Hand-over after the customer visit

The customer builds small robot arms and legs. They want one self-contained rotary joint actuator: a geared motor module with its own drive electronics, which bolts between two links. Today they assemble each joint from loose parts, and wiring and alignment take up most of their time. They expect to take 1,200 a year. It is a middle-priced product: cost matters, but they will pay for feedback that works.

What the joint must do:
- Give 15.5 N m continuously at 20 rpm, and 45.4 N m for short moments. The usual load is 15.8 kg on a level 100 mm lever, centred no more than 25 mm in front of the moving link's mounting face.
- Turn endlessly.
- Hold the rated load when the power goes.
- Know its output angle at switch-on, without a homing move.
- Report the torque that reaches the moving link, free of gear friction.
- Show no more than 20 arcminutes of backlash.

What it must fit:
- The fixed link ends in a 76 mm round face with eight M3 screws on a 68 mm circle. Nothing may stand out beyond 76 mm. The customer will cut the opening inside and between those screws to suit us.
- The moving link takes six M3 screws on a 55 mm circle and centres on a 60 mm outside diameter. Its face is flat.
- Overall length is at most 100 mm and mass at most 1.1 kg.

Supply and control:
- 48 V DC, drawing about 55 W at rated load. Rated torque and speed must still be there at 24 V.
- Commands come by CAN.
- The robot's stop button must take away drive torque and hold the joint, whatever the software is doing.

The robots work indoors in dry, clean rooms, and IP20 is enough.

---

**1. What the arm asks of the joint**

The usual load gives 15.8 × 9.81 × 0.1 = 15.5 N m, which is the continuous rating. At 20 rpm (2.09 rad/s) that is 32.5 W at the output. The 45.4 N m peak equals 454 N on the same lever. Both forces act 25 mm in front of the joint, so they also tilt the output.

**2. A motor wrapped round its first gear stage**

A direct drive loses at once. A 10 mm long magnet ring at this diameter gives about 0.45 N m continuously, so 15.5 N m would need some 340 mm of motor.

An inner rotor with both gear stages in line loses on length. The first stage and its bearings take 16 mm, which would bring the module to about 104 mm. I therefore run the rotor outside the stator and put the first stage in the stator's 38 mm bore. The module is 87.7 mm long.

The stator has 24 teeth and the rotor 26 magnets, with a 0.35 mm air gap. At an estimated 0.155 N m/A it needs 2.9 A rated and 8.5 A peak.

**3. 40:1 in two planetary stages**

With 86 per cent gear efficiency, 15.5 / (40 × 0.86) = 0.45 N m at the rotor, which turns at 800 rpm. The peak asks for 1.32 N m.

One planetary stage of 40:1 needs a ring 39 times its sun: 468 teeth, or 187 mm at module 0.4. A strain-wave gear would fit and has almost no backlash, but it costs more than a 20 arcminute limit justifies.

The stages are 12/25/63 teeth at module 0.4 and 15/33/81 at module 0.5, so 6.25 × 6.4 = 40. A 10 × 4 split would give the output a stouter sun, but the first sun's pitch diameter would shrink to 25.2 / 9 = 2.8 mm, less than its 4 mm shaft.

Suns and planets are case-hardened 16MnCr5. The rings are 42CrMo4, used as tempered so that no quench moves their teeth. At peak each second planet's pin carries 45.4 / (3 × 0.01225) = 1,235 N, so these planets run on 2.6 kN needle cages. The first planets' pins carry about 360 N, so these planets run on lined bushes.

**4. Two thin bearings for the output, 14.5 mm between centres**

Two 40 × 50 × 6 bearings stand on either side of the second ring. The load lies 59.5 mm from the rear one, so the front one takes 155 × 59.5 / 14.5 = 636 N rated and 1,863 N at peak, against 2.2 kN. With the joint's axis upright, the weight instead tilts the output by 155 × 0.1 = 15.5 N m, or 1,069 N on each bearing. A peak swing in that pose adds its 1,863 N at right angles, 2,148 N in all. A wider spacing would add length. A picked shim takes out their end play.

**5. Where the ring's reaction goes**

At peak the second ring pushes back with 45.4 × 81 / 96 = 38 N m. Six M2.5 screws clamp it, and two 2 mm spring pins carry the torque: 2 × 1.41 kN × 27 mm = 76 N m. They yield enough for the bearing to centre the ring.

**6. A brake on the fast side**

On the output, a brake would have to hold 15.5 N m itself. On the rotor it needs 0.39 N m. A bought 0.8 N m spring-applied brake holds 0.8 × 40 = 32 N m at the output and stays shut without power.

**7. Angle at switch-on from two encoders**

A chip on the driver board reads a magnet at the rotor's end. A second chip reads 18 magnet poles round the output shaft from the side. Nine pole pairs and forty rotor turns share no factor, so each pair of readings belongs to one output angle. The second reading's error and the gears' play must together stay within 0.5 degrees at the output.

**8. Torque measured after the gears**

Motor current would include gear friction. A stainless sensor between output shaft and link has four spokes with waists 2 × 6 mm. At peak each carries 45.4 / (4 × 0.0215) = 528 N, or 44 MPa mean shear.

Its hub is held by six M3 screws, which grip about 47 N m by friction. That is too close to the peak, so three 3 mm dowels back them up. The hub lies 0.3 mm below the rim, so a flat link touches the rim alone.

A cable would end endless turning, so the amplifier turns with the sensor and speaks through a flat three-track slip ring.

**9. Leads past a spinning rotor**

The leads leave the winding at the front and the board is at the back. They run outside the rotor in two grooves in the housing: phases at the bottom, encoder ribbon and thermistor at the top. A 0.3 mm steel strip closes each groove toward the rotor. The passages let the signal leads through with their plugs on.

The stop button's loop alone feeds the gate drivers and the brake. Opening it removes torque and shuts the brake without software.

**Making, at 1,200 a year**

- Housing parts: 6061, turned and milled, then anodised. The bearing seats need machining anyway, so a casting tool would save little.
- Carriers and output shaft: 7075, turned and milled; in each stage one half carries the posts, cut from the solid.
- Suns and planets: turned, hobbed, case-hardened, bores or journals ground. Rings: turned, then broached.
- Laminations: stamped; 28 a module justify a die.
- Rotor: turned steel rim pressed on an aluminium plate. Brake hub: 303, non-magnetic because it carries the encoder's magnet; turned, milled and broached.
- Boards: FR4, fitted with bought components.
- Sensor: turned and milled. Film and rubber covers: die-cut. Lead guards: laser-cut and bent.
- Bought: bearings, pins, magnets, brake, gauges, slip ring, connectors, power lead, cable tie, screws.

**Assembly**

1. Build and grease the first reducer, then slide it into the housing's hub with retaining compound.
2. Stack, insulate and wind the stator; bond it on the hub.
3. Build the second reducer with its shim; set it on the spring pins.
4. Fit the encoder board in the output shell; screw the shell down; stick on the film.
5. Lower in the rotor. The housing stands 0.25 mm from the rim, less than the air gap, so the magnets cannot reach the teeth.
6. Slide in the lead guards. Fit the rear flange with the brake held open by 24 V.
7. Solder the power lead to the board and tie it down. Seat the board, connect the leads, close the cover.
8. Bolt on the torque sensor; zero it and set the encoder offsets.

For service, four screws open the cover to the board and plugs. The first reducer is bonded in and is not a service part.

**Check against the brief**

- Diameter: met. The housing keeps to 76 mm. From a socket on the board, the customer's power plug would leave sideways and stand out beyond it with its cable. A short twin lead is therefore soldered to the board and turns to the rear within the (76 − 56) / 2 = 10 mm beside the cover, where it reaches 35.1 mm from the axis. A cable tie through two holes in the board takes its pull. The bus plug ends 22.7 + 2 = 24.7 mm from the axis, inside the cover, so its thin leads can turn to the rear in the same 10 mm. Length: met, 87.7 mm. The power lead's free end and its plug can lie across the cover, which takes 5 + 2.6 = 7.6 mm of the remaining 12.3 mm.
- Mass: about 950 g estimated; to be weighed.
- Link faces: met, with eight M3 threads on a 68 mm circle for the fixed link, and six on 55 mm in a 60 mm rim for the moving one. The fixed link's opening must clear a 60 mm shell with an 18 mm wide pad reaching 34 mm from the axis.
- 15.5 N m at 20 rpm: not shown yet. The 2.9 A is an estimate, so the winding temperature is to be tested; for the bearings see the load below.
- 45.4 N m: to be tested. Tooth pressure in the second stage is estimated at 2,070 MPa with uneven sharing, so the peak is for short moments only; how many of them the teeth stand must be calculated before release.
- Load 25 mm in front: open. With the lever level and the axis upright the tilt is 15.5 N m, against the 16 N m or so that the pair takes in use. That is too close for an estimate, so the bearings' life has to be worked out before release. If it falls short, they must stand further apart, for which 12.3 − 7.6 = 4.7 mm of length is left. If the lever slopes too, with the axis about 28 degrees off upright, the load hangs 113 mm from the bearings' middle and the tilt is 155 × 0.113 = 17.5 N m, which is too much for steady use. A peak swing with the axis upright brings 2,148 N against 2.2 kN, plus the weight along the axis, so it is to be tested; in the sloping pose it brings about 2,240 N, which is too much. A link that takes this pose or brings more needs a bearing on its far side; whether the customer's arms do so is still to be asked.
- Holding without power: met, 32 N m. A load near the peak would slip the brake and could fall on someone. The manual must therefore limit the weight on the joint to the rated 15.5 N m and keep the peak for swinging it. The customer has yet to say whether they also lift with the peak; that would need a stronger brake.
- Backlash: about 14 arcminutes from tooth and bearing play; to be tested.
- 55 W: 37.7 W into the gears, about 8 W in the winding and 5 W for the brake leave some 4 W for iron and electronics; to be tested.
- 24 V: rated load needs about 18 V, so met by calculation. Peak torque at full speed needs almost all 24 V, and a hot winding will lose speed there.
- Endless turning: met. Angle at switch-on and torque reading, including its response to tilt: to be tested.
- CAN and stop: provided; to be tested.
- IP20: to be tested. The connector window is open, so wet or dusty rooms are ruled out.
- Price: not costed.

The model that follows shows the power lead as far as the cover's back.

design.py (build123d, millimetres) builds the pieces and their assembly, and ends with product, the parts list, where each made piece names the folder of its shop programs. Its other words: bodies: what moves as one, the first standing still; joins: how the copies of a body hold; joints: a tree, each at 0 in the pose drawn; couples: gears, screws, belts and cables; cables: drawn only; order: each copy with the way it comes from, and how far; show: about six seconds of the product at work; stands: false if it is held, hung or bolted down; mounted: what a wall, door or bench holds; planet: wheels on a carrier; part_of: the larger machine; in_place: wound, tied or threaded where it sits; yearly: how many are made in a year; spec: the ratings, loads, sizes and flows of such a product; drives: what moves each axis; tools: tool points with their payload; tolerances: datums, sizes and fits that matter, by piece. Part 1 of 3:

FILE: design.py
"""Rotary joint actuator: outer-rotor motor, two planetary stages (40:1), brake, two encoders, torque sensor and driver.

Every piece is built about its own z axis, with z = 0 at its front (the output side) and +y toward the encoder pad.
"""

import math
from collections import namedtuple

from build123d import *


# ---------------------------------------------------------------- general
EDGE = 0.3  # edge break and lead-in
SLIP = 0.04  # play of spigots and glued seats, off the shaft
BOND, SEAT_PLAY = 0.03, 0.01  # play of a seat that takes retaining compound, and of a clamped bearing ring (H6)
TIGHT, SPLINE_TIGHT, HUB_TIGHT = 0.06, 0.03, 0.02  # interference of the rotor rim, on the spline's tips and of the brake hub
RELIEF = 0.1  # a second shoulder stands this far back, so that the screws clamp the first
PIN_TIGHT, PIN_PLAY = 0.02, 0.02  # reamed under a pin's size to grip it, and over it to locate or run
SHAFT_FIT, BORE_FIT, SLIDE = 0.006, 0.012, 0.02  # interference of pressed bearing rings (k5 and N7), and play of those that slide
PITCH = {1.6: 0.35, 2: 0.4, 2.5: 0.45, 3: 0.5}
CORE = {1.6: 1.25, 2: 1.6, 2.5: 2.05, 3: 2.5}  # tap drills
CLEAR = {1.6: 1.8, 2: 2.2, 2.5: 2.7, 3: 3.2}  # clearance holes, ISO 273 fine
HEAD = {1.6: 3, 2: 3.8, 2.5: 4.5, 3: 5.5}  # ISO 4762
KEY = {1.6: 1.5, 2: 1.5, 2.5: 2, 3: 2.5}
SUNK_HEAD = 6.72  # ISO 10642 M3
BUTTON_D, BUTTON_H, BUTTON_KEY = 4.7, 1.4, 1.5  # ISO 7380 M2.5
CORNER, SMALL_CORNER, DEEP_CORNER = 2.6, 1.1, 3.1  # inside corners of milled pockets

# ---------------------------------------------------------------- bearings: bore, outside, width
MAIN_BORE, MAIN_D, MAIN_W = MAIN_BEARING = (40, 50, 6)  # 6708
CARRIER_BORE, CARRIER_D, CARRIER_W = CARRIER_BEARING = (25, 32, 4)  # 6705
PILOT_BORE, PILOT_D, PILOT_W = PILOT_BEARING = (5, 13, 4)  # 695
FRONT_BORE, FRONT_D, FRONT_W = FRONT_BEARING = (4, 9, 4)  # 684
REAR_BORE, REAR_D, REAR_W = REAR_BEARING = (8, 16, 5)  # 688
MAIN_SHOULDER = 47  # a housing shoulder this wide meets the outer ring only

# ---------------------------------------------------------------- gearing
Gear = namedtuple("Gear", "module teeth shift")
PRESSURE_ANGLE = 20
BACKLASH = 0.03
ORBIT1, ORBIT2 = 7.6, 12.25  # centre distances
PLANET_ANGLES, POST_ANGLES = (90, 210, 330), (30, 150, 270)
END_PLAY, PIN_L = 0.1, 16


def involute(angle):
    return math.tan(angle) - angle


def planetary(module, sun, planet, ring, orbit, planet_shift=0):
    """The three gears of a stage from their tooth counts; sun and ring are shifted to mesh at the centre distance."""
    alpha = math.radians(PRESSURE_ANGLE)

    def shifts(teeth):
        working = math.acos(module * teeth / 2 * math.cos(alpha) / orbit)
        return round((involute(working) - involute(alpha)) * teeth / (2 * math.tan(alpha)), 3)

    return Gear(module, sun, shifts(sun + planet) - planet_shift), Gear(module, planet, planet_shift), Gear(module, ring, shifts(ring - planet) + planet_shift)


def tip_d(gear):
    return gear.module * (gear.teeth + 2 + 2 * gear.shift)


def root_d(gear):
    return gear.module * (gear.teeth - 2.5 + 2 * gear.shift)


def ring_bore(gear):
    return gear.module * (gear.teeth - 1.6 + 2 * gear.shift)  # tips shortened to clear the planets' roots


# 6.25 x 6.4 = 40, split so that the output stage has a stout sun
SUN1, PLANET1, RING1 = planetary(0.4, 12, 25, 63, ORBIT1, planet_shift=0.15)
SUN2, PLANET2, RING2 = planetary(0.5, 15, 33, 81, ORBIT2)
RATIO1, RATIO2 = 1 + RING1.teeth / SUN1.teeth, 1 + RING2.teeth / SUN2.teeth

# first stage
RING1_L, RING1_RECESS_D, RING1_RECESS = 8, 28, 1
RING_KEY, RING_KEY_L, RING_KEYWAY_D, RING_KEYWAY_L, RING_KEY_ANGLE = 2, 5, 2.1, 5.2, 330  # a pin, half in the ring and half in the hub
CARRIER1_COLLAR_D, CARRIER1_COLLAR = 27, 0.5
CARRIER1_NOSE_D, CARRIER1_NOSE = 12, 4.5
CARRIER1_HUB_D, CARRIER1_BACK_L, CARRIER1_BORE = 20, 6, 7.5
POST1_D, POST1_R, POST1_L = 4.5, 9, RING1_L - 2 * CARRIER1_COLLAR
POST1_SCREW, POST1_SCREW_L, POST1_THREAD, POST1_SEAT, POST1_SINK_D = 2, 8, 6.5, 2.5, 4.2
PIN1_D, BUSH1_D, BUSH1_L, SHIM1_D, SHIM1 = 3, 4.5, 5, 6, 0.5
PLANET1_W = POST1_L - 2 * SHIM1 - END_PLAY
CARRIER1_L = CARRIER1_NOSE + CARRIER_W + CARRIER1_COLLAR
SUN1_W, SUN_SHAFT_L, FLAT_AT = 8.7, 28.2, 1.6  # the shaft runs on into the rear bearing; FLAT_AT: the flat's distance from the axis
WASHER_BORE, WASHER_D, WASHER_T, WASHER_FREE, WASHER_FITTED = 7, 8.8, 0.2, 1.1, 0.7  # preloads the rotor's bearings
FLAT_FROM, FLAT_PILOT = SUN1_W + FRONT_W - 0.2, 3  # FLAT_PILOT: the hole that a flatted bore is broached from

# second stage
RING2_D, RING2_L, RING2_FRONT_SEAT, RING2_REAR_SEAT, RING2_RELIEF_D, RING2_RELIEF = 58, 11, 1.2, 1.5, 46, 0.2
RING2_ROOM = 0.2  # in the output shell, which the front main bearing centres
MAIN_SHIM, MAIN_SHIM_D = 0.2, 49.8  # under the front outer ring; picked from 0.1 to 0.3 to take the end play out of the main bearings
RING_SCREW, RING_SCREW_L, RING_SCREW_R, RING_SCREWS = 2.5, 25, 27, 6
RING_DOWEL, RING_DOWEL_L, RING_DOWEL_ANGLES = 2, 10, (30, 210)  # ISO 8752 spring pins, which give way to the bearing that centres the ring
SPRING_PIN_WALL, SPRING_PIN_TAPER, SPRING_PIN_SLOT = 0.4, 0.45, 0.24
POST2_D, POST2_R, POST2_L = 6, 16, RING2_L - RING2_FRONT_SEAT - RING2_REAR_SEAT + MAIN_SHIM
POST2_SCREW, POST2_SCREW_L, POST2_THREAD, POST2_SEAT, POST2_SINK_D = 3, 10, 7.5, 3.5, 6
PIN2_D, PIN2_DEPTH, SHIM2_D, SHIM2 = 6, 3, 12, 0.2
CAGE_D, CAGE_L, CAGE_PLAY = 9, 7.7, 0.008  # K6x9x8, whose needles run on the pin and in the planet's ground bore
PLANET2_W = POST2_L - 2 * SHIM2 - END_PLAY
CARRIER2_COLLAR_D, CARRIER2_L, CARRIER2_BORE = 42.5, 6.7, 14
SUN2_JOURNAL, SUN2_W, SPLINE_L, SPLINE_D = 10, 12, 8.8, 8.3  # the journal reaches the pilot bearing, and the teeth run on as the spline

# ---------------------------------------------------------------- output
SHAFT_D, SHAFT_FLANGE, SHAFT_RECESS_D, SHAFT_RECESS, SHAFT_BORE = 42, 2.7, 14, 2.5, 11
TARGET_W = 3  # the groove that the output encoder's magnets fill
TARGET_BORE, TARGET_POLES, TARGET_GLUE, SHAFT_SHOULDER = 36, 18, 0.05, 0.8  # single segments, so that the warm shaft strains none of them
SHAFT_JOURNAL = SHAFT_FLANGE + TARGET_W + SHAFT_SHOULDER
SHAFT_L = SHAFT_JOURNAL + MAIN_W
FACE_SCREW, FACE_SCREW_L, FACE_R, FACE_SCREWS, FACE_THREAD, FACE_SINK_D, FACE_SINK = 3, 12, 14.5, 6, 7, 5.7, 4.5
FACE_DOWEL, FACE_DOWEL_L = 3, 8
SENSOR_D, SENSOR_L, SENSOR_BORE = 60, 10.5, 20
HUB_DROP = 0.3  # the hub lies below the rim, so that a flat link bears on the rim alone
LID_BORE, LID_D, LID_T, LID_SEAT, LID_PLAY = 36, 50, 1, 1.4, 0.2
FLEXURE_R, GROOVE_W, FLEXURE_W, SPOKE_W, SPOKE_FROM, SPOKE_TO = 21.5, 6, 5.6, 2, 3, 9
SPOKE_ANGLES = (45, 135, 225, 315)
LINK_SCREW, LINK_R, LINK_SCREWS, LINK_THREAD = 3, 27.5, 6, 5.5  # the next link bolts to the rim with screws of class 12.9
TRACK_BORE, TRACK_D, TRACK_T, TRACK_SEAT = 43, 58.4, 0.8, 1  # slip ring
SHIELD_D, SHIELD_T, SHIELD_GAP = 59.6, 0.5, 0.2  # shuts in the tracks and the encoder's pocket
GAUGE = (3.5, 1.8, 0.1)
AMPLIFIER_W, AMPLIFIER_ARC, SMALL_BOARD_T = 5.2, 60, 0.8

# ---------------------------------------------------------------- output shell
NOSE_D, NOSE_L, NOSE_BORE, NOSE_BOSS_D, NOSE_BOSS, NOSE_SPIGOT = 60, 21.7, 42.6, 52, 1.5, 1
NOTCH_W, NOSE_NOTCH = 5.5, 4
PAD_W, PAD_TOP, PAD_EDGE, PAD_BLEND = 18, 34, 2.5, 3.2
POCKET_W, POCKET_TOP, POCKET_DEPTH = 15, 32.8, 4.7  # takes the encoder board from the front
CHANNEL_W, CHANNEL_FROM = 10.4, 27.4  # leads its cable past the bearing's seat
ENCODER_FROM, ENCODER_CHIP_Y, ENCODER_PADS_Y = 21.5, 23.9, 30.8
ENCODER_SCREW, ENCODER_SCREW_L, ENCODER_THREAD, ENCODER_HOLES = 1.6, 4, 4, ((-5.2, 26.5), (5.2, 26.5))
BRUSH_W, BRUSH_H, BRUSH_L, BRUSH_Y, BRUSH_PITCH, BRUSH_PLAY = 6, 3.4, 4.3, 27.8, 1, 0.4

# ---------------------------------------------------------------- motor shell
SHELL_D, SHELL_L, SHELL_WALL, SHELL_RECESS = 76, 27.5, 8.5, 1
SHELL_BORE = 67.5  # closer round the rotor than the air gap is wide, so it guides the magnets in clear of the teeth
HUB_LIP_D, HUB_LIP_FROM, HUB_LIP_TO, HUB_STEP_D = 30, 6.5, 7.5, 41
HUB_END = HUB_LIP_TO + 2 * CARRIER_W + RING1_L
MOUNT_SCREW, MOUNT_R, MOUNTS, MOUNT_THREAD = 3, 34, 8, 6  # the face that bolts to the fixed link
WAY_W, WAY_FROM, WAY_TO, WAY_FLOOR = 9, 26.5, 36.6, 3  # cable ways at top and bottom
WAY_SLOT_H, WAY_SLOT_Y = 3.6, 31  # passes the encoder's plug
GUARD_W, GUARD_L, GUARD_T, GUARD_Y, GUARD_SEAT_W = 15, 15, 0.3, 34.7, 22  # a strip between each way and the rotor
GUARD_TAIL_W, GUARD_BEND, GUARD_REACH, GUARD_TO = 8.4, 2, 17.8, 27  # its tail, which turns in behind the rotor
STATOR_KEY_W, STATOR_KEY_H = 3, 0.8
BAY_D, BAY_W, BAY_ARC, BAY_ANGLES = 72.6, 10, 34, (30, 150, 210, 330)  # the wall is thinned between the flange screws

# ---------------------------------------------------------------- motor
STATOR_D, STATOR_BORE, YOKE_D, SLOTS, TOOTH_W, SHOE_W, SHOE_AT = 61.5, 38, 42, 24, 3, 6.2, 29.4
SHEET, SHEETS = 0.35, 28
STACK = SHEET * SHEETS
COIL_END, COIL_WIDTHS = 2, (5.2, 7.2)
INSULATION, INSULATION_D = 0.2, 61  # epoxy on the slots and the stack's ends
RIM_D, RIM_BORE, RIM_L = 67, 64.4, 14
POLES, MAGNET_W, MAGNET_T, MAGNET_L = 26, 6, 1.1, 10
PLATE_SPIGOT, PLATE_LIP_D, PLATE_FACE, PLATE_BACK, PLATE_CROWN, STUB_END = 4.5, 62.5, 4, 5.5, 7.5, 10
PLATE_CONE_D, PLATE_DISH_D, PLATE_DISH, PLATE_BOSS_D, PLATE_BOSS, STUB_D = 48, 22, 5.5, 5.6, 0.5, 9
PLATE_RELIEF_D = 21.5  # round the boss, clear of the first carrier's hub
NECK_D, NECK_L, NECK_ROOM = 7.6, 2, 0.2  # reaches into the brake hub, for a longer seat on the shaft
PLATE_L = STUB_END + NECK_L
COMB_W, COMB_DEPTH = 6.1, 0.9  # notches in the plate's lip, which space the magnets and stop them
ARMS, ARM_W, ARM_FROM, ARM_TO = 6, 5, 13, 28
THERMISTOR = (3, 1.6, 0.4)

# ---------------------------------------------------------------- brake
BRAKE_D, BRAKE_L, BRAKE_BORE, BRAKE_MOUTH, BRAKE_PLATE, BRAKE_ROOM, ARMATURE = 47, 14, 20, 28, 2, 3, 1.8
BRAKE_DISC_D, BRAKE_SPACER_D, BRAKE_SPACER_R, BRAKE_NOTCH_W, BRAKE_NOTCH_ANGLES = 37, 4, 21, 7, (85, 205, 325)
BRAKE_SCREW, BRAKE_SCREW_L, BRAKE_SCREW_R, BRAKE_THREAD = 3, 6, 16, 5
SQUARE, SQUARE_D, SQUARE_L, BRAKE_HUB_D, BRAKE_HUB_L, TAIL_FROM = 12, 15, 5.5, 10, 14, 8.5
SQUARE_LEAD, SQUARE_PLAY, DISC_LEAD = 2.5, 0.15, 0.4  # a cone on the square and a chamfer in the disc find each other
SENSE_MAGNET_D, SENSE_MAGNET_T = 6, 2.5

# ---------------------------------------------------------------- rear flange, driver and cover
FLANGE_SPIGOT, FLANGE_T, BOSS_D, BOSS_BORE, BOSS_FLOOR, BOSS_END = 1.5, 3, 56, 48.5, 16, 18.5
LEDGE, LEDGE_BORE, LEDGE_D = 1.5, 51.6, 53.4  # carries the board and centres the cover
FLANGE_L, FLANGE_BOSS, FLANGE_BORE = BOSS_END + LEDGE, 3.5, 14
FLANGE_SCREW, FLANGE_SCREW_L, FLANGE_SCREW_R, FLANGE_SCREWS, FLANGE_THREAD, FLANGE_NOTCH = 2, 6, 36, 6, 5.5, 1.5
RELIEF_R, RELIEF_W, RELIEF_ARC, RELIEF_DEPTH = 29.3, 6, 26, 3  # pockets between the ribs
FLANGE_WAY_DEPTH, PASS_W, PASS_FROM, PASS_TO = 3.3, 11, 20.3, 26.8  # the leads pass beside the brake with their plugs on
BOARD_D, BOARD_T, BOARD_SQUARE, LUG_D, LUG_R = 53, 1.6, 32, 9, 23.8
BOARD_FLAT = 23.3  # the signal leads turn round this edge to sockets on the open side
STANDOFF_L, STANDOFF_AF, STANDOFF_STUD, STANDOFF_THREAD = 5, 5, 5, 3.5  # they hold the board, and the cover is screwed to them
BOARD_HOLES = [(x * BOARD_SQUARE / 2, y * BOARD_SQUARE / 2) for x, y in ((1, 1), (-1, 1), (-1, -1), (1, -1))]
COVER_L, COVER_BORE, COVER_FLOOR, COVER_EDGE, COVER_NOTCH, COVER_NOTCH_W = 11, 53.6, 1.2, 0.6, 1.9, 5.2
COVER_WINDOW_W, COVER_WINDOW_L, COVER_SCREW, COVER_SCREW_L = 25, 8.5, 2.5, 4
COVER_GAP = 0.2  # at the rim, so that the lugs bear on the standoffs over a board of the least thickness too
GAP_PAD, GAP_PAD_Y = (22, 9, 2), -14.5  # squeezed by a quarter
# sockets: the middle of the mouth (x, y) and the turn of the mouth from +y
BUS_AT = (-6.8, 22.7, 0)
ENCODER_PLUG_AT, THERMISTOR_PLUG_AT, BRAKE_PLUG_AT = [(-19.3, y, 90) for y in (6.7, -1.7, -8.1)]
BRAKE_WINDOW, BRAKE_WINDOW_AT = 7, (-17.5, BRAKE_PLUG_AT[1])
ENCODER_LEADS = ["+3V3", "GND", "SCK", "MISO", "CS", "MOSI", "TORQUE"]
BUS_LEADS = ["STOP_FEED", "GND", "STOP", None, "CANL", "CANH", "TX", "RX"]
BUS_POLES, ENCODER_POLES, BRAKE_POLES, THERMISTOR_POLES = len(BUS_LEADS), len(ENCODER_LEADS), 3, 2  # no plug fits another's socket
PLUG_OUT, SH_DEPTH, SH_HEIGHT = 2, 4.25, 2.9  # JST SH
POWER_AT, POWER_D, POWER_PITCH, POWER_BEND, POWER_RUN = (7, 33), 2.3, 2.2, 5, 22  # twin lead; POWER_AT: where it runs to the rear beside the cover
TIE_AT, TIE_W, TIE_T, TIE_HEAD, TIE_HOLE = (POWER_AT[0], 18), 2.5, 1, (3.5, 4.5, 4.5), 3  # the cable tie that takes the lead's pull
TIE_HOLES = [(TIE_AT[0] + side * (POWER_PITCH + POWER_D + SLIP + TIE_T) / 2, TIE_AT[1]) for side in (1, -1)]
BULK_D, BULK_L, BULK_PITCH, BULK_LEG_D, BULK_LEG_OUT, BULK_AT = 6.3, 15, 2.5, 0.5, 1.8, (6.7, 4.9)  # the electrolytic capacitor, lying
BULK_LEGS, BULK_HOLE = [(0, side * BULK_PITCH / 2) for side in (1, -1)], 0.8
PHASE_PADS = [(x, -23.4) for x in (-2.7, 0, 2.7)]
WIRE, RIBBON = 1.3, 0.6

# ---------------------------------------------------------------- stations: each piece's front, from the motor shell's face
AT_RING2 = SHELL_RECESS - RING2_L
AT_PLANETS2 = AT_RING2 + RING2_FRONT_SEAT - MAIN_SHIM
AT_CARRIER2 = AT_PLANETS2 + POST2_L
AT_SHAFT = AT_PLANETS2 - SHAFT_L
AT_SENSOR = AT_SHAFT - SENSOR_L
AT_NOSE = AT_SHAFT + SHIELD_GAP + SHIELD_T
AT_ENCODER = AT_NOSE + POCKET_DEPTH - SMALL_BOARD_T
AT_CARRIER1 = HUB_LIP_TO - CARRIER1_NOSE
AT_SUN2 = AT_CARRIER1 - SUN2_W - SUN2_JOURNAL
AT_RING1 = HUB_LIP_TO + CARRIER_W
AT_KEYWAY = AT_RING1 + RING1_L - RING_KEYWAY_L
AT_PLANETS1 = AT_RING1 + CARRIER1_COLLAR
AT_BACK1 = AT_PLANETS1 + POST1_L
AT_FRONT_BEARING = AT_BACK1 + CARRIER1_BACK_L - FRONT_W
AT_SUN1 = AT_FRONT_BEARING - SUN1_W
AT_STATOR = SHELL_WALL + COIL_END + 0.5
AT_PLATE = AT_FRONT_BEARING + FRONT_W + PLATE_BOSS - PLATE_DISH
AT_RIM = AT_PLATE + PLATE_SPIGOT - RIM_L
AT_BRAKE_HUB = AT_PLATE + STUB_END
AT_FLANGE = SHELL_L - FLANGE_SPIGOT
AT_BRAKE = AT_FLANGE + BOSS_FLOOR - BRAKE_L
AT_BOSS_END = AT_FLANGE + BOSS_END
AT_COVER = AT_BOSS_END + COVER_GAP
AT_BOARD = AT_BOSS_END + LEDGE
AT_BOARD_TOP = AT_BOARD + BOARD_T

# ---------------------------------------------------------------- turned profiles
# Outside, then inside, each from front to rear: (diameter, z) or (diameter, z, chamfer).
MAIN_JOURNAL, CARRIER_JOURNAL, HUB_SEAT = MAIN_BORE + SHAFT_FIT, CARRIER_BORE + SHAFT_FIT, CARRIER_D + BOND
PILOT_JOURNAL, FRONT_JOURNAL, REAR_JOURNAL = PILOT_BORE - SLIDE, FRONT_BORE + SHAFT_FIT, REAR_BORE - SLIDE
MAIN_SEAT, MAIN_SEAT_END = MAIN_D + SEAT_PLAY, AT_CARRIER2 + MAIN_W + RELIEF
SHELL_PROFILE = (
    [(SHELL_D, 0, 0.5), (SHELL_D, SHELL_L, EDGE)],
    [(NOSE_D, 0, EDGE), (NOSE_D, SHELL_RECESS), (MAIN_SEAT, SHELL_RECESS, 0.2), (MAIN_SEAT, MAIN_SEAT_END), (MAIN_SHOULDER, MAIN_SEAT_END),
     (MAIN_SHOULDER, HUB_LIP_FROM), (HUB_LIP_D, HUB_LIP_FROM), (HUB_LIP_D, HUB_LIP_TO), (HUB_SEAT, HUB_LIP_TO), (HUB_SEAT, HUB_END, 0.5),
     (SHELL_BORE, HUB_END), (SHELL_BORE, SHELL_L, EDGE)])
NOSE_SEAT, NOSE_RING = AT_PLANETS2 - MAIN_W - RELIEF - AT_NOSE, AT_RING2 - AT_NOSE
NOSE_INSIDE = [(NOSE_BORE, 0, EDGE), (NOSE_BORE, NOSE_SEAT - EDGE), (MAIN_SHOULDER, NOSE_SEAT - EDGE), (MAIN_SHOULDER, NOSE_SEAT), (MAIN_SEAT, NOSE_SEAT),
               (MAIN_SEAT, NOSE_RING, 0.2), (RING2_D + RING2_ROOM, NOSE_RING), (RING2_D + RING2_ROOM, NOSE_L, 0.2)]
NOSE_PROFILE = ([(NOSE_D - SLIP, 0), (NOSE_D - SLIP, NOSE_L, EDGE)], NOSE_INSIDE)
REAR_SEAT = BOSS_FLOOR - FLANGE_BOSS
FLANGE_PROFILE = (
    [(SHELL_BORE - SLIP, 0, EDGE), (SHELL_BORE - SLIP, FLANGE_SPIGOT), (SHELL_D, FLANGE_SPIGOT, EDGE), (SHELL_D, FLANGE_SPIGOT + FLANGE_T, EDGE),
     (BOSS_D, FLANGE_SPIGOT + FLANGE_T), (BOSS_D, BOSS_END, 0.2), (LEDGE_D, BOSS_END), (LEDGE_D, FLANGE_L, EDGE)],
    [(BOSS_BORE, 0, 0.5), (BOSS_BORE, REAR_SEAT), (REAR_D - BORE_FIT, REAR_SEAT, EDGE), (REAR_D - BORE_FIT, REAR_SEAT + REAR_W),
     (FLANGE_BORE, REAR_SEAT + REAR_W), (FLANGE_BORE, FLANGE_L)])
COVER_LUG = AT_BOARD_TOP + STANDOFF_L - AT_COVER
COVER_PROFILE = ([(BOSS_D, 0, 0.2), (BOSS_D, COVER_L, COVER_EDGE)], [(COVER_BORE, 0, EDGE), (COVER_BORE, COVER_LUG), (0, COVER_LUG), (0, COVER_L)])
SENSOR_PROFILE = ([(SENSOR_D, 0, 0.4), (SENSOR_D, SENSOR_L, 0.2)],
                  [(LID_D, 0), (LID_D, HUB_DROP), (SENSOR_BORE, HUB_DROP, 0.4), (SENSOR_BORE, SENSOR_L, EDGE)])
SHAFT_PROFILE = (
    [(SHAFT_D, 0, 0.4), (SHAFT_D, SHAFT_JOURNAL), (MAIN_JOURNAL, SHAFT_JOURNAL), (MAIN_JOURNAL, SHAFT_L, EDGE)],
    [(SHAFT_RECESS_D, 0, 0.4), (SHAFT_RECESS_D, SHAFT_RECESS), (PILOT_D - BORE_FIT, SHAFT_RECESS, EDGE), (PILOT_D - BORE_FIT, SHAFT_RECESS + PILOT_W),
     (SHAFT_BORE, SHAFT_RECESS + PILOT_W), (SHAFT_BORE, SHAFT_L)])
CARRIER2_PROFILE = ([(MAIN_JOURNAL, 0, EDGE), (MAIN_JOURNAL, MAIN_W), (CARRIER2_COLLAR_D, MAIN_W), (CARRIER2_COLLAR_D, CARRIER2_L, 0.2)],
                    [(CARRIER2_BORE, 0, EDGE), (CARRIER2_BORE, CARRIER2_L, EDGE)])
RING2_BORE, RING2_REAR = ring_bore(RING2), RING2_L - RING2_REAR_SEAT
RING2_PROFILE = (
    [(RING2_D, 0, EDGE), (RING2_D, RING2_L, EDGE)],
    [(MAIN_SEAT, 0, 0.2), (MAIN_SEAT, RING2_FRONT_SEAT), (RING2_RELIEF_D, RING2_FRONT_SEAT), (RING2_RELIEF_D, RING2_FRONT_SEAT + RING2_RELIEF),
     (RING2_BORE, RING2_FRONT_SEAT + RING2_RELIEF), (RING2_BORE, RING2_REAR - RING2_RELIEF), (RING2_RELIEF_D, RING2_REAR - RING2_RELIEF),
     (RING2_RELIEF_D, RING2_REAR), (MAIN_SEAT, RING2_REAR), (MAIN_SEAT, RING2_L, 0.2)])
PLANET2_PROFILE = ([(tip_d(PLANET2), 0, 0.2), (tip_d(PLANET2), PLANET2_W, 0.2)], [(CAGE_D, 0, EDGE), (CAGE_D, PLANET2_W, EDGE)])
SUN2_SPLINE, SUN2_L = SUN2_JOURNAL + SUN2_W, SUN2_JOURNAL + SUN2_W + SPLINE_L
SUN2_PROFILE = (
    [(PILOT_JOURNAL, 0, 0.5), (PILOT_JOURNAL, SUN2_JOURNAL), (tip_d(SUN2), SUN2_JOURNAL, EDGE), (tip_d(SUN2), SUN2_SPLINE),
     (SPLINE_D, SUN2_SPLINE), (SPLINE_D, SUN2_L, EDGE)], [(0, 0), (0, SUN2_L)])
CARRIER1_PROFILE = (
    [(CARRIER1_NOSE_D, 0, EDGE), (CARRIER1_NOSE_D, CARRIER1_NOSE), (CARRIER_JOURNAL, CARRIER1_NOSE, EDGE), (CARRIER_JOURNAL, CARRIER1_NOSE + CARRIER_W),
     (CARRIER1_COLLAR_D, CARRIER1_NOSE + CARRIER_W), (CARRIER1_COLLAR_D, CARRIER1_L)], [(0, 0), (0, CARRIER1_L)])
BACK1_HUB, BACK1_SEAT = CARRIER1_COLLAR + CARRIER_W, CARRIER1_BACK_L - FRONT_W - WASHER_FITTED
BACK1_PROFILE = (
    [(CARRIER1_COLLAR_D, 0), (CARRIER1_COLLAR_D, CARRIER1_COLLAR), (CARRIER_JOURNAL, CARRIER1_COLLAR), (CARRIER_JOURNAL, BACK1_HUB, EDGE),
     (CARRIER1_HUB_D, BACK1_HUB), (CARRIER1_HUB_D, CARRIER1_BACK_L, EDGE)],
    [(CARRIER1_BORE, 0, 0.2), (CARRIER1_BORE, BACK1_SEAT), (FRONT_D + SLIDE, BACK1_SEAT), (FRONT_D + SLIDE, CARRIER1_BACK_L, EDGE)])
RING1_D, RING1_BORE = CARRIER_D, ring_bore(RING1)
RING1_PROFILE = (
    [(RING1_D, 0, EDGE), (RING1_D, RING1_L, EDGE)],
    [(RING1_RECESS_D, 0), (RING1_RECESS_D, RING1_RECESS), (RING1_BORE, RING1_RECESS), (RING1_BORE, RING1_L - RING1_RECESS),
     (RING1_RECESS_D, RING1_L - RING1_RECESS), (RING1_RECESS_D, RING1_L)])
PLANET1_PROFILE = ([(tip_d(PLANET1), 0, 0.2), (tip_d(PLANET1), PLANET1_W, 0.2)], [(BUSH1_D, 0, EDGE), (BUSH1_D, PLANET1_W, EDGE)])
SUN1_PROFILE = ([(tip_d(SUN1), 0, EDGE), (tip_d(SUN1), SUN1_W), (FRONT_JOURNAL, SUN1_W), (FRONT_JOURNAL, SUN_SHAFT_L, 0.4)],
                [(0, 0), (0, SUN_SHAFT_L)])
PLATE_PROFILE = (
    [(RIM_BORE + TIGHT, 0, EDGE), (RIM_BORE + TIGHT, PLATE_SPIGOT), (RIM_D, PLATE_SPIGOT), (RIM_D, PLATE_BACK, 0.6), (PLATE_CONE_D, PLATE_BACK),
     (PLATE_DISH_D, PLATE_CROWN), (STUB_D, PLATE_CROWN), (STUB_D, STUB_END, 0.1), (NECK_D, STUB_END), (NECK_D, PLATE_L, EDGE)],
    [(PLATE_LIP_D, 0), (PLATE_LIP_D, PLATE_FACE), (PLATE_DISH_D, PLATE_FACE), (PLATE_DISH_D, PLATE_DISH - PLATE_BOSS), (0, PLATE_DISH - PLATE_BOSS), (0, PLATE_L)])
RIM_PROFILE = ([(RIM_D, 0, 0.2), (RIM_D, RIM_L)], [(RIM_BORE, 0, 0.2), (RIM_BORE, RIM_L, EDGE)])
NECK_SEAT, MAGNET_SEAT = NECK_L + NECK_ROOM, BRAKE_HUB_L - SENSE_MAGNET_T
BRAKE_HUB_PROFILE = (
    [(SQUARE_D, 0, 0.5), (SQUARE_D, SQUARE_L - SQUARE_LEAD), (BRAKE_HUB_D, SQUARE_L), (BRAKE_HUB_D, TAIL_FROM), (REAR_JOURNAL, TAIL_FROM),
     (REAR_JOURNAL, BRAKE_HUB_L, EDGE)],
    [(NECK_D + 2 * NECK_ROOM, 0), (NECK_D + 2 * NECK_ROOM, NECK_SEAT), (FLAT_PILOT, NECK_SEAT, 0.8), (FLAT_PILOT, MAGNET_SEAT),
     (SENSE_MAGNET_D + SLIP, MAGNET_SEAT), (SENSE_MAGNET_D + SLIP, BRAKE_HUB_L, 0.2)])


# ---------------------------------------------------------------- hole patterns and shared sketches
def polar(radius, angle):
    return radius * math.cos(math.radians(angle)), radius * math.sin(math.radians(angle))


def at_angles(radius, angles):
    return [polar(radius, a) for a in angles]


def bolt_circle(radius, count, start=0):
    return at_angles(radius, [start + 360 * k / count for k in range(count)])


MOUNT_HOLES = bolt_circle(MOUNT_R, MOUNTS, 180 / MOUNTS)
RING_HOLES, RING_DOWELS = bolt_circle(RING_SCREW_R, RING_SCREWS), at_angles(RING_SCREW_R, RING_DOWEL_ANGLES)
FLANGE_HOLES, BRAKE_HOLES = bolt_circle(FLANGE_SCREW_R, FLANGE_SCREWS), at_angles(BRAKE_SCREW_R, POST_ANGLES)
FACE_HOLES, FACE_DOWELS, LINK_HOLES = bolt_circle(FACE_R, FACE_SCREWS), at_angles(FACE_R, POST_ANGLES), bolt_circle(LINK_R, LINK_SCREWS)
PINS1, POSTS1 = at_angles(ORBIT1, PLANET_ANGLES), at_angles(POST1_R, POST_ANGLES)
PINS2, POSTS2 = at_angles(ORBIT2, PLANET_ANGLES), at_angles(POST2_R, POST_ANGLES)
RING_KEY_AT = polar(RING1_D / 2, RING_KEY_ANGLE)


def chamfered(profile):
    """A profile's outside and inside as (radius, z) points, with the chamfers cut."""
    outside, inside = profile
    loop = [(Vector(c[0] / 2, c[1]), c[2] if len(c) > 2 else 0) for c in outside + inside[::-1]]
    corners = []
    for k, (corner, size) in enumerate(loop):
        neighbours = (loop[k - 1][0], loop[(k + 1) % len(loop)][0])
        points = [corner + (n - corner).normalized() * size for n in neighbours] if size else [corner]
        corners.append([(p.X, p.Y) for p in points])
    return sum(corners[:len(outside)], []), sum(corners[len(outside):], [])[::-1]


def half_section(profile):
    outside, inside = chamfered(profile)
    with BuildSketch(Plane.XZ) as section:
        Polygon(*outside, *inside[::-1], align=None)
    return section.sketch


def annulus(bore, diameter, z=0):
    with BuildSketch(Plane.XY.offset(z)) as ring:
        Circle(diameter / 2)
        Circle(bore / 2, mode=Mode.SUBTRACT)
    return ring.sketch


def drill_point(diameter):
    return diameter / 2 / math.tan(math.radians(59))


def stepped_holes(spots, z, way, diameter, depth, core, core_depth, pointed=True):
    """Tapped or reamed holes from the face at z, running along way (1 or -1), with the drilled core beyond them."""
    tip = core_depth + (drill_point(core) if pointed else 0)
    with BuildPart() as hole:
        with BuildSketch(Plane.XZ):
            steps = [(0, 0), (diameter / 2, 0), (diameter / 2, depth), (core / 2, depth), (core / 2, core_depth), (0, tip)]
            Polygon(*[(r, z + way * d) for r, d in steps], align=None)
        revolve(axis=Axis.Z)
    return [Pos(x, y) * hole.part for x, y in spots]


def tap_drill_depth(size, thread):
    return round(thread + 2 * PITCH[size], 1)


def tapped(spots, z, way, size, thread):
    return stepped_holes(spots, z, way, size, thread, CORE[size], tap_drill_depth(size, thread))


def reamed(spots, z, way, diameter, depth, pointed=True):
    return stepped_holes(spots, z, way, diameter, depth, round(diameter - 0.2, 1), depth + 0.6, pointed)


def discs(spots, diameter, z=0):
    with BuildSketch(Plane.XY.offset(z)) as holes:
        with Locations(*spots):
            Circle(diameter / 2)
    return holes.sketch


def notches(radius, count, width, z=0, start=0):
    """Screw-head pockets that run out through the rim."""
    with BuildSketch(Plane.XY.offset(z)) as pockets:
        with PolarLocations(radius + width, count, start):
            SlotCenterToCenter(2 * width, width)
    return pockets.sketch


def arc_slots(radius, width, arc, angles, z=0):
    with BuildSketch(Plane.XY.offset(z)) as slots:
        for angle in angles:
            SlotArc(Edge.make_three_point_arc(*at_angles(radius, (angle - arc / 2, angle, angle + arc / 2))), width)
    return slots.sketch


def toothed(gear, inner_d, outer_d, thicker, start=0, z=0):
    """Involute teeth between two diameters, one centred on the angle start; thicker is added to their width on the pitch circle."""
    module, teeth, shift = gear
    alpha, pitch_r = math.radians(PRESSURE_ANGLE), module * teeth / 2
    base_r = pitch_r * math.cos(alpha)
    at_base = (module * (math.pi / 2 + 2 * shift * math.tan(alpha)) + thicker) / (2 * pitch_r) + involute(alpha)
    low = max(base_r, inner_d / 2)
    radii = [low + (outer_d / 2 - low) * (k / 5) ** 1.5 for k in range(6)]
    flank = [(r, math.degrees(at_base - involute(math.acos(base_r / r)))) for r in radii]
    foot, step = flank[0][1], 360 / teeth
    with BuildSketch(Plane.XY.offset(z)) as wheel:
        with BuildLine():
            for k in range(teeth):
                middle = start + k * step
                for side in (-1, 1):
                    Spline(*[polar(r, middle + side * half) for r, half in flank])
                    if low > inner_d / 2:
                        Line(polar(inner_d / 2, middle + side * foot), polar(low, middle + side * foot))
                ThreePointArc(*at_angles(outer_d / 2, (middle - flank[-1][1], middle, middle + flank[-1][1])))
                ThreePointArc(*at_angles(inner_d / 2, (middle + foot, middle + step / 2, middle + step - foot)))
        make_face()
    return wheel.sketch


def gear_teeth(gear):
    return toothed(gear, root_d(gear), tip_d(gear) + 0.1, -BACKLASH / 2)


def planet_turn(sun, planet, angle):
    """Where a tooth points when the planet stands at this angle and one of the sun's teeth at 0."""
    return angle + 180 + (angle * sun.teeth / 360 % 1 + 0.5) * 360 / planet.teeth


def ring_spaces(sun, planet, ring):
    """Turned to take the planets' teeth."""
    angle = PLANET_ANGLES[0]
    start = angle + (planet_turn(sun, planet, angle) - angle) * planet.teeth / ring.teeth
    return toothed(ring, ring_bore(ring) - 0.1, tip_d(ring) + ring.module / 2, BACKLASH / 2, start % (360 / ring.teeth))


def spline_hole():
    """The second sun's teeth, a press fit on their ground tips, with room at the roots."""
    return toothed(SUN2, root_d(SUN2) + SUN2.module, SPLINE_D - SPLINE_TIGHT, -BACKLASH / 2)


def flatted_hole(tight):
    """A press fit on the sun shaft, at its flat too."""
    with BuildSketch() as hole:
        Circle((FRONT_BORE - tight) / 2)
        with Locations((0, FLAT_AT - tight / 2)):
            Rectangle(FRONT_BORE, 1, align=(Align.CENTER, Align.MIN), mode=Mode.SUBTRACT)
    return hole.sketch


def top_and_bottom(width, low, high, corner, z=0):
    with BuildSketch(Plane.XY.offset(z)) as pockets:
        with PolarLocations((low + high) / 2, 2, 90):
            RectangleRounded(high - low, width, corner)
    return pockets.sketch


def cable_ways(inner, z=0):
    return top_and_bottom(WAY_W, inner, WAY_TO, DEEP_CORNER, z)


def guard_seats(z=0):
    return top_and_bottom(GUARD_SEAT_W, WAY_FROM, GUARD_Y, DEEP_CORNER, z)


def plug_passes():
    return top_and_bottom(PASS_W, PASS_FROM, PASS_TO, CORNER)


def ring_keyway(z=0):
    return discs([RING_KEY_AT], RING_KEYWAY_D, z)


def stator_keyway(z=0):
    with BuildSketch(Plane.XY.offset(z)) as groove:
        with Locations((STATOR_BORE / 2 - STATOR_KEY_H + STATOR_KEY_W / 2, 0)):
            Circle(STATOR_KEY_W / 2)
    return groove.sketch


def padded(diameter, blend, z=0):
    """A round outline with the encoder pad on top."""
    with BuildSketch(Plane.XY.offset(z)) as outline:
        Circle(diameter / 2)
        RectangleRounded(PAD_W, PAD_TOP, PAD_EDGE, align=(Align.CENTER, Align.MIN))
        fillet([v for v in outline.vertices() if v.Y > 0 and abs(abs(v.X) - PAD_W / 2) < 0.01 and v.Y < diameter / 2], blend)
    return outline.sketch


def upright_pocket(width, low, high, corner, z=0):
    with BuildSketch(Plane.XY.offset(z)) as pocket:
        with Locations((0, (low + high) / 2)):
            RectangleRounded(width, high - low, corner)
    return pocket.sketch


def encoder_pocket():
    return upright_pocket(POCKET_W, NOSE_BORE / 2 - 2 * CORNER, POCKET_TOP, CORNER)


def encoder_channel():
    return upright_pocket(CHANNEL_W, CHANNEL_FROM, POCKET_TOP, CORNER)


def plug_slot():
    return upright_pocket(WAY_W, WAY_SLOT_Y - WAY_SLOT_H / 2, WAY_SLOT_Y + WAY_SLOT_H / 2, SMALL_CORNER)


def board_room(diameter, z=0):
    """A round pocket that leaves a lug at each of the board's screws."""
    with BuildSketch(Plane.XY.offset(z)) as room:
        Circle(diameter / 2)
        add(discs(bolt_circle(LUG_R, len(BOARD_HOLES), 45), LUG_D), mode=Mode.SUBTRACT)
        fillet([v for v in room.vertices() if abs(v.Y) > 1 and abs(math.hypot(v.X, v.Y) - diameter / 2) < 0.01], CORNER)
    return room.sketch


def brake_window(z=0):
    with BuildSketch(Plane.XY.offset(z)) as window:
        with Locations(BRAKE_WINDOW_AT):
            RectangleRounded(BRAKE_WINDOW, BRAKE_WINDOW, CORNER)
    return window.sketch


def cover_window():
    return upright_pocket(COVER_WINDOW_W, BOARD_SQUARE / 2, BOSS_D / 2 + 2 * CORNER, CORNER)


def cover_notches(z=0):
    return notches(math.hypot(*BOARD_HOLES[0]), len(BOARD_HOLES), COVER_NOTCH_W, z, 45)


def flange_reliefs():
    return arc_slots(RELIEF_R, RELIEF_W, RELIEF_ARC, [360 * k / FLANGE_SCREWS for k in range(FLANGE_SCREWS)])


def wall_bays(z=0):
    return arc_slots((BAY_D - BAY_W) / 2, BAY_W, BAY_ARC, BAY_ANGLES, z)


def flexure_windows():
    arc = 360 / len(SPOKE_ANGLES) - 2 * math.degrees(math.asin((FLEXURE_W + SPOKE_W) / 2 / FLEXURE_R))
    return arc_slots(FLEXURE_R, FLEXURE_W, arc, [a + 180 / len(SPOKE_ANGLES) for a in SPOKE_ANGLES])


def rotor_windows():
    with BuildSketch() as windows:
        add(annulus(2 * ARM_FROM, 2 * ARM_TO))
        with PolarLocations(ARM_TO / 2, ARMS):
            Rectangle(ARM_TO + ARM_W, ARM_W, mode=Mode.SUBTRACT)
        fillet(windows.vertices(), CORNER)
    return windows.sketch


def magnet_comb():
    with BuildSketch() as comb:
        with PolarLocations(RIM_BORE / 2, POLES):
            RectangleRounded(2 * COMB_W, COMB_W, CORNER)
    return comb.sketch


# ---------------------------------------------------------------- housing
def make_motor_shell():
    with BuildPart() as shell:
        revolve(half_section(SHELL_PROFILE), Axis.Z)
        extrude(annulus(STATOR_BORE - SLIP, SHELL_BORE, AT_STATOR), HUB_END - AT_STATOR, mode=Mode.SUBTRACT)  # motor room round the stator's hub
        extrude(annulus(HUB_STEP_D, SHELL_BORE, SHELL_WALL), AT_STATOR - SHELL_WALL, mode=Mode.SUBTRACT)
        hub_end = shell.edges().filter_by(GeomType.CIRCLE).filter_by_position(Axis.Z, HUB_END - 0.01, HUB_END + 0.01)
        chamfer([e for e in hub_end if abs(2 * e.radius - STATOR_BORE) < 0.1], EDGE)
        extrude(wall_bays(SHELL_WALL), SHELL_L, mode=Mode.SUBTRACT)
        extrude(stator_keyway(AT_STATOR), HUB_END - AT_STATOR, mode=Mode.SUBTRACT)
        extrude(ring_keyway(AT_KEYWAY), HUB_END - AT_KEYWAY, mode=Mode.SUBTRACT)
        extrude(guard_seats(SHELL_WALL), SHELL_L, mode=Mode.SUBTRACT)
        extrude(cable_ways(WAY_FROM, WAY_FLOOR), SHELL_L, mode=Mode.SUBTRACT)
        extrude(plug_slot(), WAY_FLOOR, mode=Mode.SUBTRACT)
        extrude(discs(RING_HOLES, RING_SCREW), SHELL_WALL, mode=Mode.SUBTRACT)
        extrude(discs(RING_DOWELS, RING_DOWEL), SHELL_WALL, mode=Mode.SUBTRACT)
        add(tapped(MOUNT_HOLES, 0, 1, MOUNT_SCREW, MOUNT_THREAD), mode=Mode.SUBTRACT)
        add(tapped(FLANGE_HOLES, SHELL_L, -1, FLANGE_SCREW, FLANGE_THREAD), mode=Mode.SUBTRACT)
    return shell.part


def make_output_shell():
    with BuildPart() as shell:
        extrude(padded(NOSE_BOSS_D, CORNER), NOSE_BOSS)
        extrude(padded(NOSE_D, PAD_BLEND, NOSE_BOSS), NOSE_L - NOSE_SPIGOT - NOSE_BOSS)
        extrude(annulus(NOSE_BORE, NOSE_D - SLIP, NOSE_L - NOSE_SPIGOT), NOSE_SPIGOT)
        chamfer(shell.faces().sort_by(Axis.Z)[-1].outer_wire().edges(), EDGE)
        with BuildSketch(Plane.XZ):
            Polygon((0, 0), *chamfered(NOSE_PROFILE)[1], (0, NOSE_L), align=None)
        revolve(axis=Axis.Z, mode=Mode.SUBTRACT)
        extrude(encoder_pocket(), POCKET_DEPTH, mode=Mode.SUBTRACT)
        extrude(encoder_channel(), NOSE_L, mode=Mode.SUBTRACT)
        add(tapped(ENCODER_HOLES, POCKET_DEPTH, 1, ENCODER_SCREW, ENCODER_THREAD), mode=Mode.SUBTRACT)
        extrude(notches(RING_SCREW_R, RING_SCREWS, NOTCH_W), NOSE_NOTCH, mode=Mode.SUBTRACT)
        extrude(discs(RING_HOLES, CLEAR[RING_SCREW]), NOSE_RING, mode=Mode.SUBTRACT)
    return shell.part


def shield_shape():
    with BuildSketch() as shape:
        add(padded(SHIELD_D, PAD_BLEND))
        Circle(TRACK_BORE / 2, mode=Mode.SUBTRACT)
        with Locations((0, BRUSH_Y)):
            RectangleRounded(BRUSH_W + BRUSH_PLAY, BRUSH_H + BRUSH_PLAY, SMALL_CORNER, mode=Mode.SUBTRACT)
    return shape.sketch


def make_track_shield():
    """Self-adhesive film on the output shell's front, a narrow gap away from the slip ring."""
    with BuildPart() as shield:
        extrude(shield_shape(), SHIELD_T)
    return shield.part


def make_lead_guard():
    """Shuts the upper cable way toward the rotor, and turns in behind it under the leads."""
    inside = GUARD_Y - GUARD_T
    with BuildPart() as guard:
        with BuildSketch(Plane.YZ) as section:
            Polygon((GUARD_Y, 0), (GUARD_Y, GUARD_REACH + GUARD_T), (GUARD_TO, GUARD_REACH + GUARD_T), (GUARD_TO, GUARD_REACH), (inside, GUARD_REACH), (inside, 0), align=None)
            for corner, radius in (((inside, GUARD_REACH), GUARD_BEND), ((GUARD_Y, GUARD_REACH + GUARD_T), GUARD_BEND + GUARD_T)):
                fillet(section.vertices().sort_by_distance(corner)[0], radius)
        extrude(amount=GUARD_TAIL_W / 2, both=True)
        with Locations((0, GUARD_Y)):
            Box(GUARD_W, GUARD_T, GUARD_L, align=(Align.CENTER, Align.MAX, Align.MIN))
    return guard.part


def make_rear_flange():
    with BuildPart() as flange:
        revolve(half_section(FLANGE_PROFILE), Axis.Z)
        extrude(annulus(BRAKE_BORE - SLIP, BOSS_BORE, REAR_SEAT), FLANGE_BOSS, mode=Mode.SUBTRACT)  # leaves the brake's pilot
        pilot_end = flange.edges().filter_by(GeomType.CIRCLE).filter_by_position(Axis.Z, REAR_SEAT - 0.01, REAR_SEAT + 0.01)
        chamfer([e for e in pilot_end if abs(2 * e.radius - BRAKE_BORE) < 0.1], EDGE)
        extrude(flange_reliefs(), RELIEF_DEPTH, mode=Mode.SUBTRACT)
        extrude(cable_ways(PASS_FROM), FLANGE_WAY_DEPTH, mode=Mode.SUBTRACT)
        extrude(plug_passes(), FLANGE_L, mode=Mode.SUBTRACT)
        extrude(board_room(LEDGE_BORE, BOSS_END), LEDGE, mode=Mode.SUBTRACT)
        extrude(brake_window(BOSS_FLOOR), BOSS_END - BOSS_FLOOR, mode=Mode.SUBTRACT)
        extrude(discs(BOARD_HOLES, COVER_SCREW, BOSS_FLOOR), FLANGE_L, mode=Mode.SUBTRACT)
        extrude(notches(FLANGE_SCREW_R, FLANGE_SCREWS, NOTCH_W, FLANGE_SPIGOT + FLANGE_T - FLANGE_NOTCH), FLANGE_NOTCH, mode=Mode.SUBTRACT)
        extrude(discs(FLANGE_HOLES, CLEAR[FLANGE_SCREW]), FLANGE_L, mode=Mode.SUBTRACT)
        with Locations(*[(x, y, BOSS_END) for x, y in BRAKE_HOLES]):
            CounterSinkHole(CLEAR[BRAKE_SCREW] / 2, SUNK_HEAD / 2, BOSS_END - BOSS_FLOOR, 90)
    return flange.part


def make_driver_cover():
    with BuildPart() as cover:
        revolve(half_section(COVER_PROFILE), Axis.Z)
        extrude(board_room(COVER_BORE, COVER_LUG), COVER_L - COVER_FLOOR - COVER_LUG, mode=Mode.SUBTRACT)
        extrude(cover_window(), COVER_WINDOW_L, mode=Mode.SUBTRACT)  # for the bus plug and the power lead
        extrude(cover_notches(COVER_L - COVER_NOTCH), COVER_NOTCH, mode=Mode.SUBTRACT)
        extrude(discs(BOARD_HOLES, CLEAR[COVER_SCREW]), COVER_L, mode=Mode.SUBTRACT)
    return cover.part

# ---------------------------------------------------------------- output and torque sensor
def make_torque_sensor():
    """Hub and rim joined by four waisted spokes."""
    with BuildPart() as sensor:
        revolve(half_section(SENSOR_PROFILE), Axis.Z)
        hub_d, rim_d = 2 * FLEXURE_R - GROOVE_W, 2 * FLEXURE_R + GROOVE_W
        extrude(annulus(LID_BORE, LID_D), LID_SEAT, mode=Mode.SUBTRACT)
        extrude(annulus(hub_d, rim_d), SPOKE_FROM, mode=Mode.SUBTRACT)
        extrude(annulus(hub_d, rim_d, SPOKE_TO), SENSOR_L, mode=Mode.SUBTRACT)
        extrude(annulus(hub_d, TRACK_D, SENSOR_L - TRACK_SEAT), TRACK_SEAT, mode=Mode.SUBTRACT)
        extrude(flexure_windows(), SENSOR_L, mode=Mode.SUBTRACT)
        extrude(discs(FACE_HOLES, CLEAR[FACE_SCREW]), SENSOR_L, mode=Mode.SUBTRACT)
        extrude(discs(FACE_HOLES, FACE_SINK_D), FACE_SINK, mode=Mode.SUBTRACT)
        add(tapped(LINK_HOLES, 0, 1, LINK_SCREW, LINK_THREAD), mode=Mode.SUBTRACT)
        add(reamed(FACE_DOWELS, SENSOR_L, -1, FACE_DOWEL + PIN_PLAY, FACE_DOWEL_L / 2 + 0.5), mode=Mode.SUBTRACT)
    return sensor.part


def make_sensor_cover():
    with BuildPart() as lid:
        extrude(annulus(LID_BORE + LID_PLAY, LID_D - LID_PLAY), LID_T)
    return lid.part


def make_output_shaft():
    with BuildPart() as shaft:
        revolve(half_section(SHAFT_PROFILE), Axis.Z)
        extrude(annulus(TARGET_BORE, SHAFT_D, SHAFT_FLANGE), TARGET_W, mode=Mode.SUBTRACT)
        extrude(discs(POSTS2, POST2_D, SHAFT_L), POST2_L)
        add(tapped(POSTS2, SHAFT_L + POST2_L, -1, POST2_SCREW, POST2_THREAD), mode=Mode.SUBTRACT)
        add(reamed(PINS2, SHAFT_L, -1, PIN2_D + PIN_PLAY, PIN2_DEPTH + 0.5, pointed=False), mode=Mode.SUBTRACT)
        add(tapped(FACE_HOLES, 0, 1, FACE_SCREW, FACE_THREAD), mode=Mode.SUBTRACT)
        add(reamed(FACE_DOWELS, 0, 1, FACE_DOWEL - PIN_TIGHT, FACE_DOWEL_L / 2 + 0.5), mode=Mode.SUBTRACT)
    return shaft.part


# ---------------------------------------------------------------- second stage
def make_second_carrier():
    with BuildPart() as carrier:
        revolve(half_section(CARRIER2_PROFILE), Axis.Z)
        extrude(discs(PINS2, PIN2_D - PIN_TIGHT), CARRIER2_L, mode=Mode.SUBTRACT)
        with Locations(*[(x, y, CARRIER2_L) for x, y in POSTS2]):
            CounterBoreHole(CLEAR[POST2_SCREW] / 2, POST2_SINK_D / 2, CARRIER2_L - POST2_SEAT)
    return carrier.part


def make_second_ring():
    """Both rings stay as the steel is sold, tempered to 30 HRC, so that no quench moves their teeth"""
    with BuildPart() as ring:
        revolve(half_section(RING2_PROFILE), Axis.Z)
        extrude(ring_spaces(SUN2, PLANET2, RING2), RING2_L, mode=Mode.SUBTRACT)
        extrude(discs(RING_HOLES, CLEAR[RING_SCREW]), RING2_L, mode=Mode.SUBTRACT)
        extrude(discs(RING_DOWELS, RING_DOWEL), RING2_L, mode=Mode.SUBTRACT)
    return ring.part


def make_second_planet():
    with BuildPart() as planet:
        revolve(half_section(PLANET2_PROFILE), Axis.Z)
        extrude(gear_teeth(PLANET2), PLANET2_W, mode=Mode.INTERSECT)
    return planet.part


def make_second_sun():
    with BuildPart() as sun:
        revolve(half_section(SUN2_PROFILE), Axis.Z)
        extrude(gear_teeth(SUN2), SUN2_L, mode=Mode.INTERSECT)
    return sun.part


# ---------------------------------------------------------------- first stage
def make_first_carrier():
    with BuildPart() as carrier:
        revolve(half_section(CARRIER1_PROFILE), Axis.Z)
        extrude(spline_hole(), CARRIER1_L, mode=Mode.SUBTRACT)
        extrude(discs(PINS1, PIN1_D + PIN_PLAY), CARRIER1_L, mode=Mode.SUBTRACT)
        extrude(discs(POSTS1, CLEAR[POST1_SCREW]), CARRIER1_L, mode=Mode.SUBTRACT)
        extrude(discs(POSTS1, POST1_SINK_D), CARRIER1_L - POST1_SEAT, mode=Mode.SUBTRACT)
    return carrier.part


def make_first_carrier_back():
    with BuildPart() as back:
        revolve(half_section(BACK1_PROFILE), Axis.Z)
        extrude(discs(PINS1, PIN1_D - PIN_TIGHT), CARRIER1_BACK_L, mode=Mode.SUBTRACT)
        extrude(discs(POSTS1, POST1_D), -POST1_L)
        add(tapped(POSTS1, -POST1_L, 1, POST1_SCREW, POST1_THREAD), mode=Mode.SUBTRACT)
    return back.part


def make_first_ring():
    with BuildPart() as ring:
        revolve(half_section(RING1_PROFILE), Axis.Z)
        extrude(ring_spaces(SUN1, PLANET1, RING1), RING1_L, mode=Mode.SUBTRACT)
        extrude(ring_keyway(RING1_L), -RING_KEYWAY_L, mode=Mode.SUBTRACT)
    return ring.part


def make_first_planet():
    with BuildPart() as planet:
        revolve(half_section(PLANET1_PROFILE), Axis.Z)
        extrude(gear_teeth(PLANET1), PLANET1_W, mode=Mode.INTERSECT)
    return planet.part


def make_sun_shaft():
    with BuildPart() as shaft:
        revolve(half_section(SUN1_PROFILE), Axis.Z)
        extrude(gear_teeth(SUN1), SUN_SHAFT_L, mode=Mode.INTERSECT)
        with Locations((0, FLAT_AT, FLAT_FROM)):
            Box(FRONT_BORE, 1, SUN_SHAFT_L, align=(Align.CENTER, Align.MIN, Align.MIN), mode=Mode.SUBTRACT)
    return shaft.part


# ---------------------------------------------------------------- motor
def lamination_shape():
    with BuildSketch() as shape:
        Circle(YOKE_D / 2)
        with PolarLocations(SHOE_AT, SLOTS, 180 / SLOTS):
            Rectangle(SHOE_AT - STATOR_BORE / 2, TOOTH_W, align=(Align.MAX, Align.CENTER))
            Rectangle(STATOR_D - 2 * SHOE_AT, SHOE_W, align=(Align.MIN, Align.CENTER))
        Circle(STATOR_D / 2, mode=Mode.INTERSECT)
        Circle(STATOR_BORE / 2, mode=Mode.SUBTRACT)
        with Locations((STATOR_BORE / 2 - STATOR_KEY_H + STATOR_KEY_W / 2, 0)):
            Circle(STATOR_KEY_W / 2 - 0.1)  # key
    return shape.sketch


def make_lamination():
    with BuildPart() as lamination:
        extrude(lamination_shape(), SHEET)
    return lamination.part


def make_core_insulation():
    """Powder-coated on the bonded stack; bore, seat and the faces of the shoes are masked. z = 0 is the stack's front."""
    with BuildPart() as coat:
        with BuildSketch(Plane.XY.offset(-INSULATION)):
            Circle(YOKE_D / 2 + INSULATION)
            with PolarLocations(SHOE_AT - INSULATION, SLOTS, 180 / SLOTS):
                Rectangle(SHOE_AT - STATOR_BORE / 2, TOOTH_W + 2 * INSULATION, align=(Align.MAX, Align.CENTER))
                Rectangle(STATOR_D - 2 * SHOE_AT, SHOE_W + 2 * INSULATION, align=(Align.MIN, Align.CENTER))
            add(annulus(HUB_STEP_D + 2 * INSULATION, INSULATION_D), mode=Mode.INTERSECT)
        extrude(amount=STACK + 2 * INSULATION)
        extrude(lamination_shape(), STACK, mode=Mode.SUBTRACT)
    return coat.part


def make_coil():
    """One tooth's winding, over its insulation; the tooth points along x, and z = 0 is the middle of the stack."""
    with BuildPart() as coil:
        for x, width in zip((YOKE_D / 2 + INSULATION, SHOE_AT - INSULATION), COIL_WIDTHS):
            with BuildSketch(Plane.YZ.offset(x)):
                SlotOverall(STACK + 2 * COIL_END, width, rotation=90)
        loft()
        Box(STATOR_D, TOOTH_W + 2 * INSULATION, STACK + 2 * INSULATION, mode=Mode.SUBTRACT)
    return coil.part


def make_thermistor():
    with BuildPart() as thermistor:
        Box(*THERMISTOR, align=(Align.CENTER, Align.CENTER, Align.MAX))
    return thermistor.part
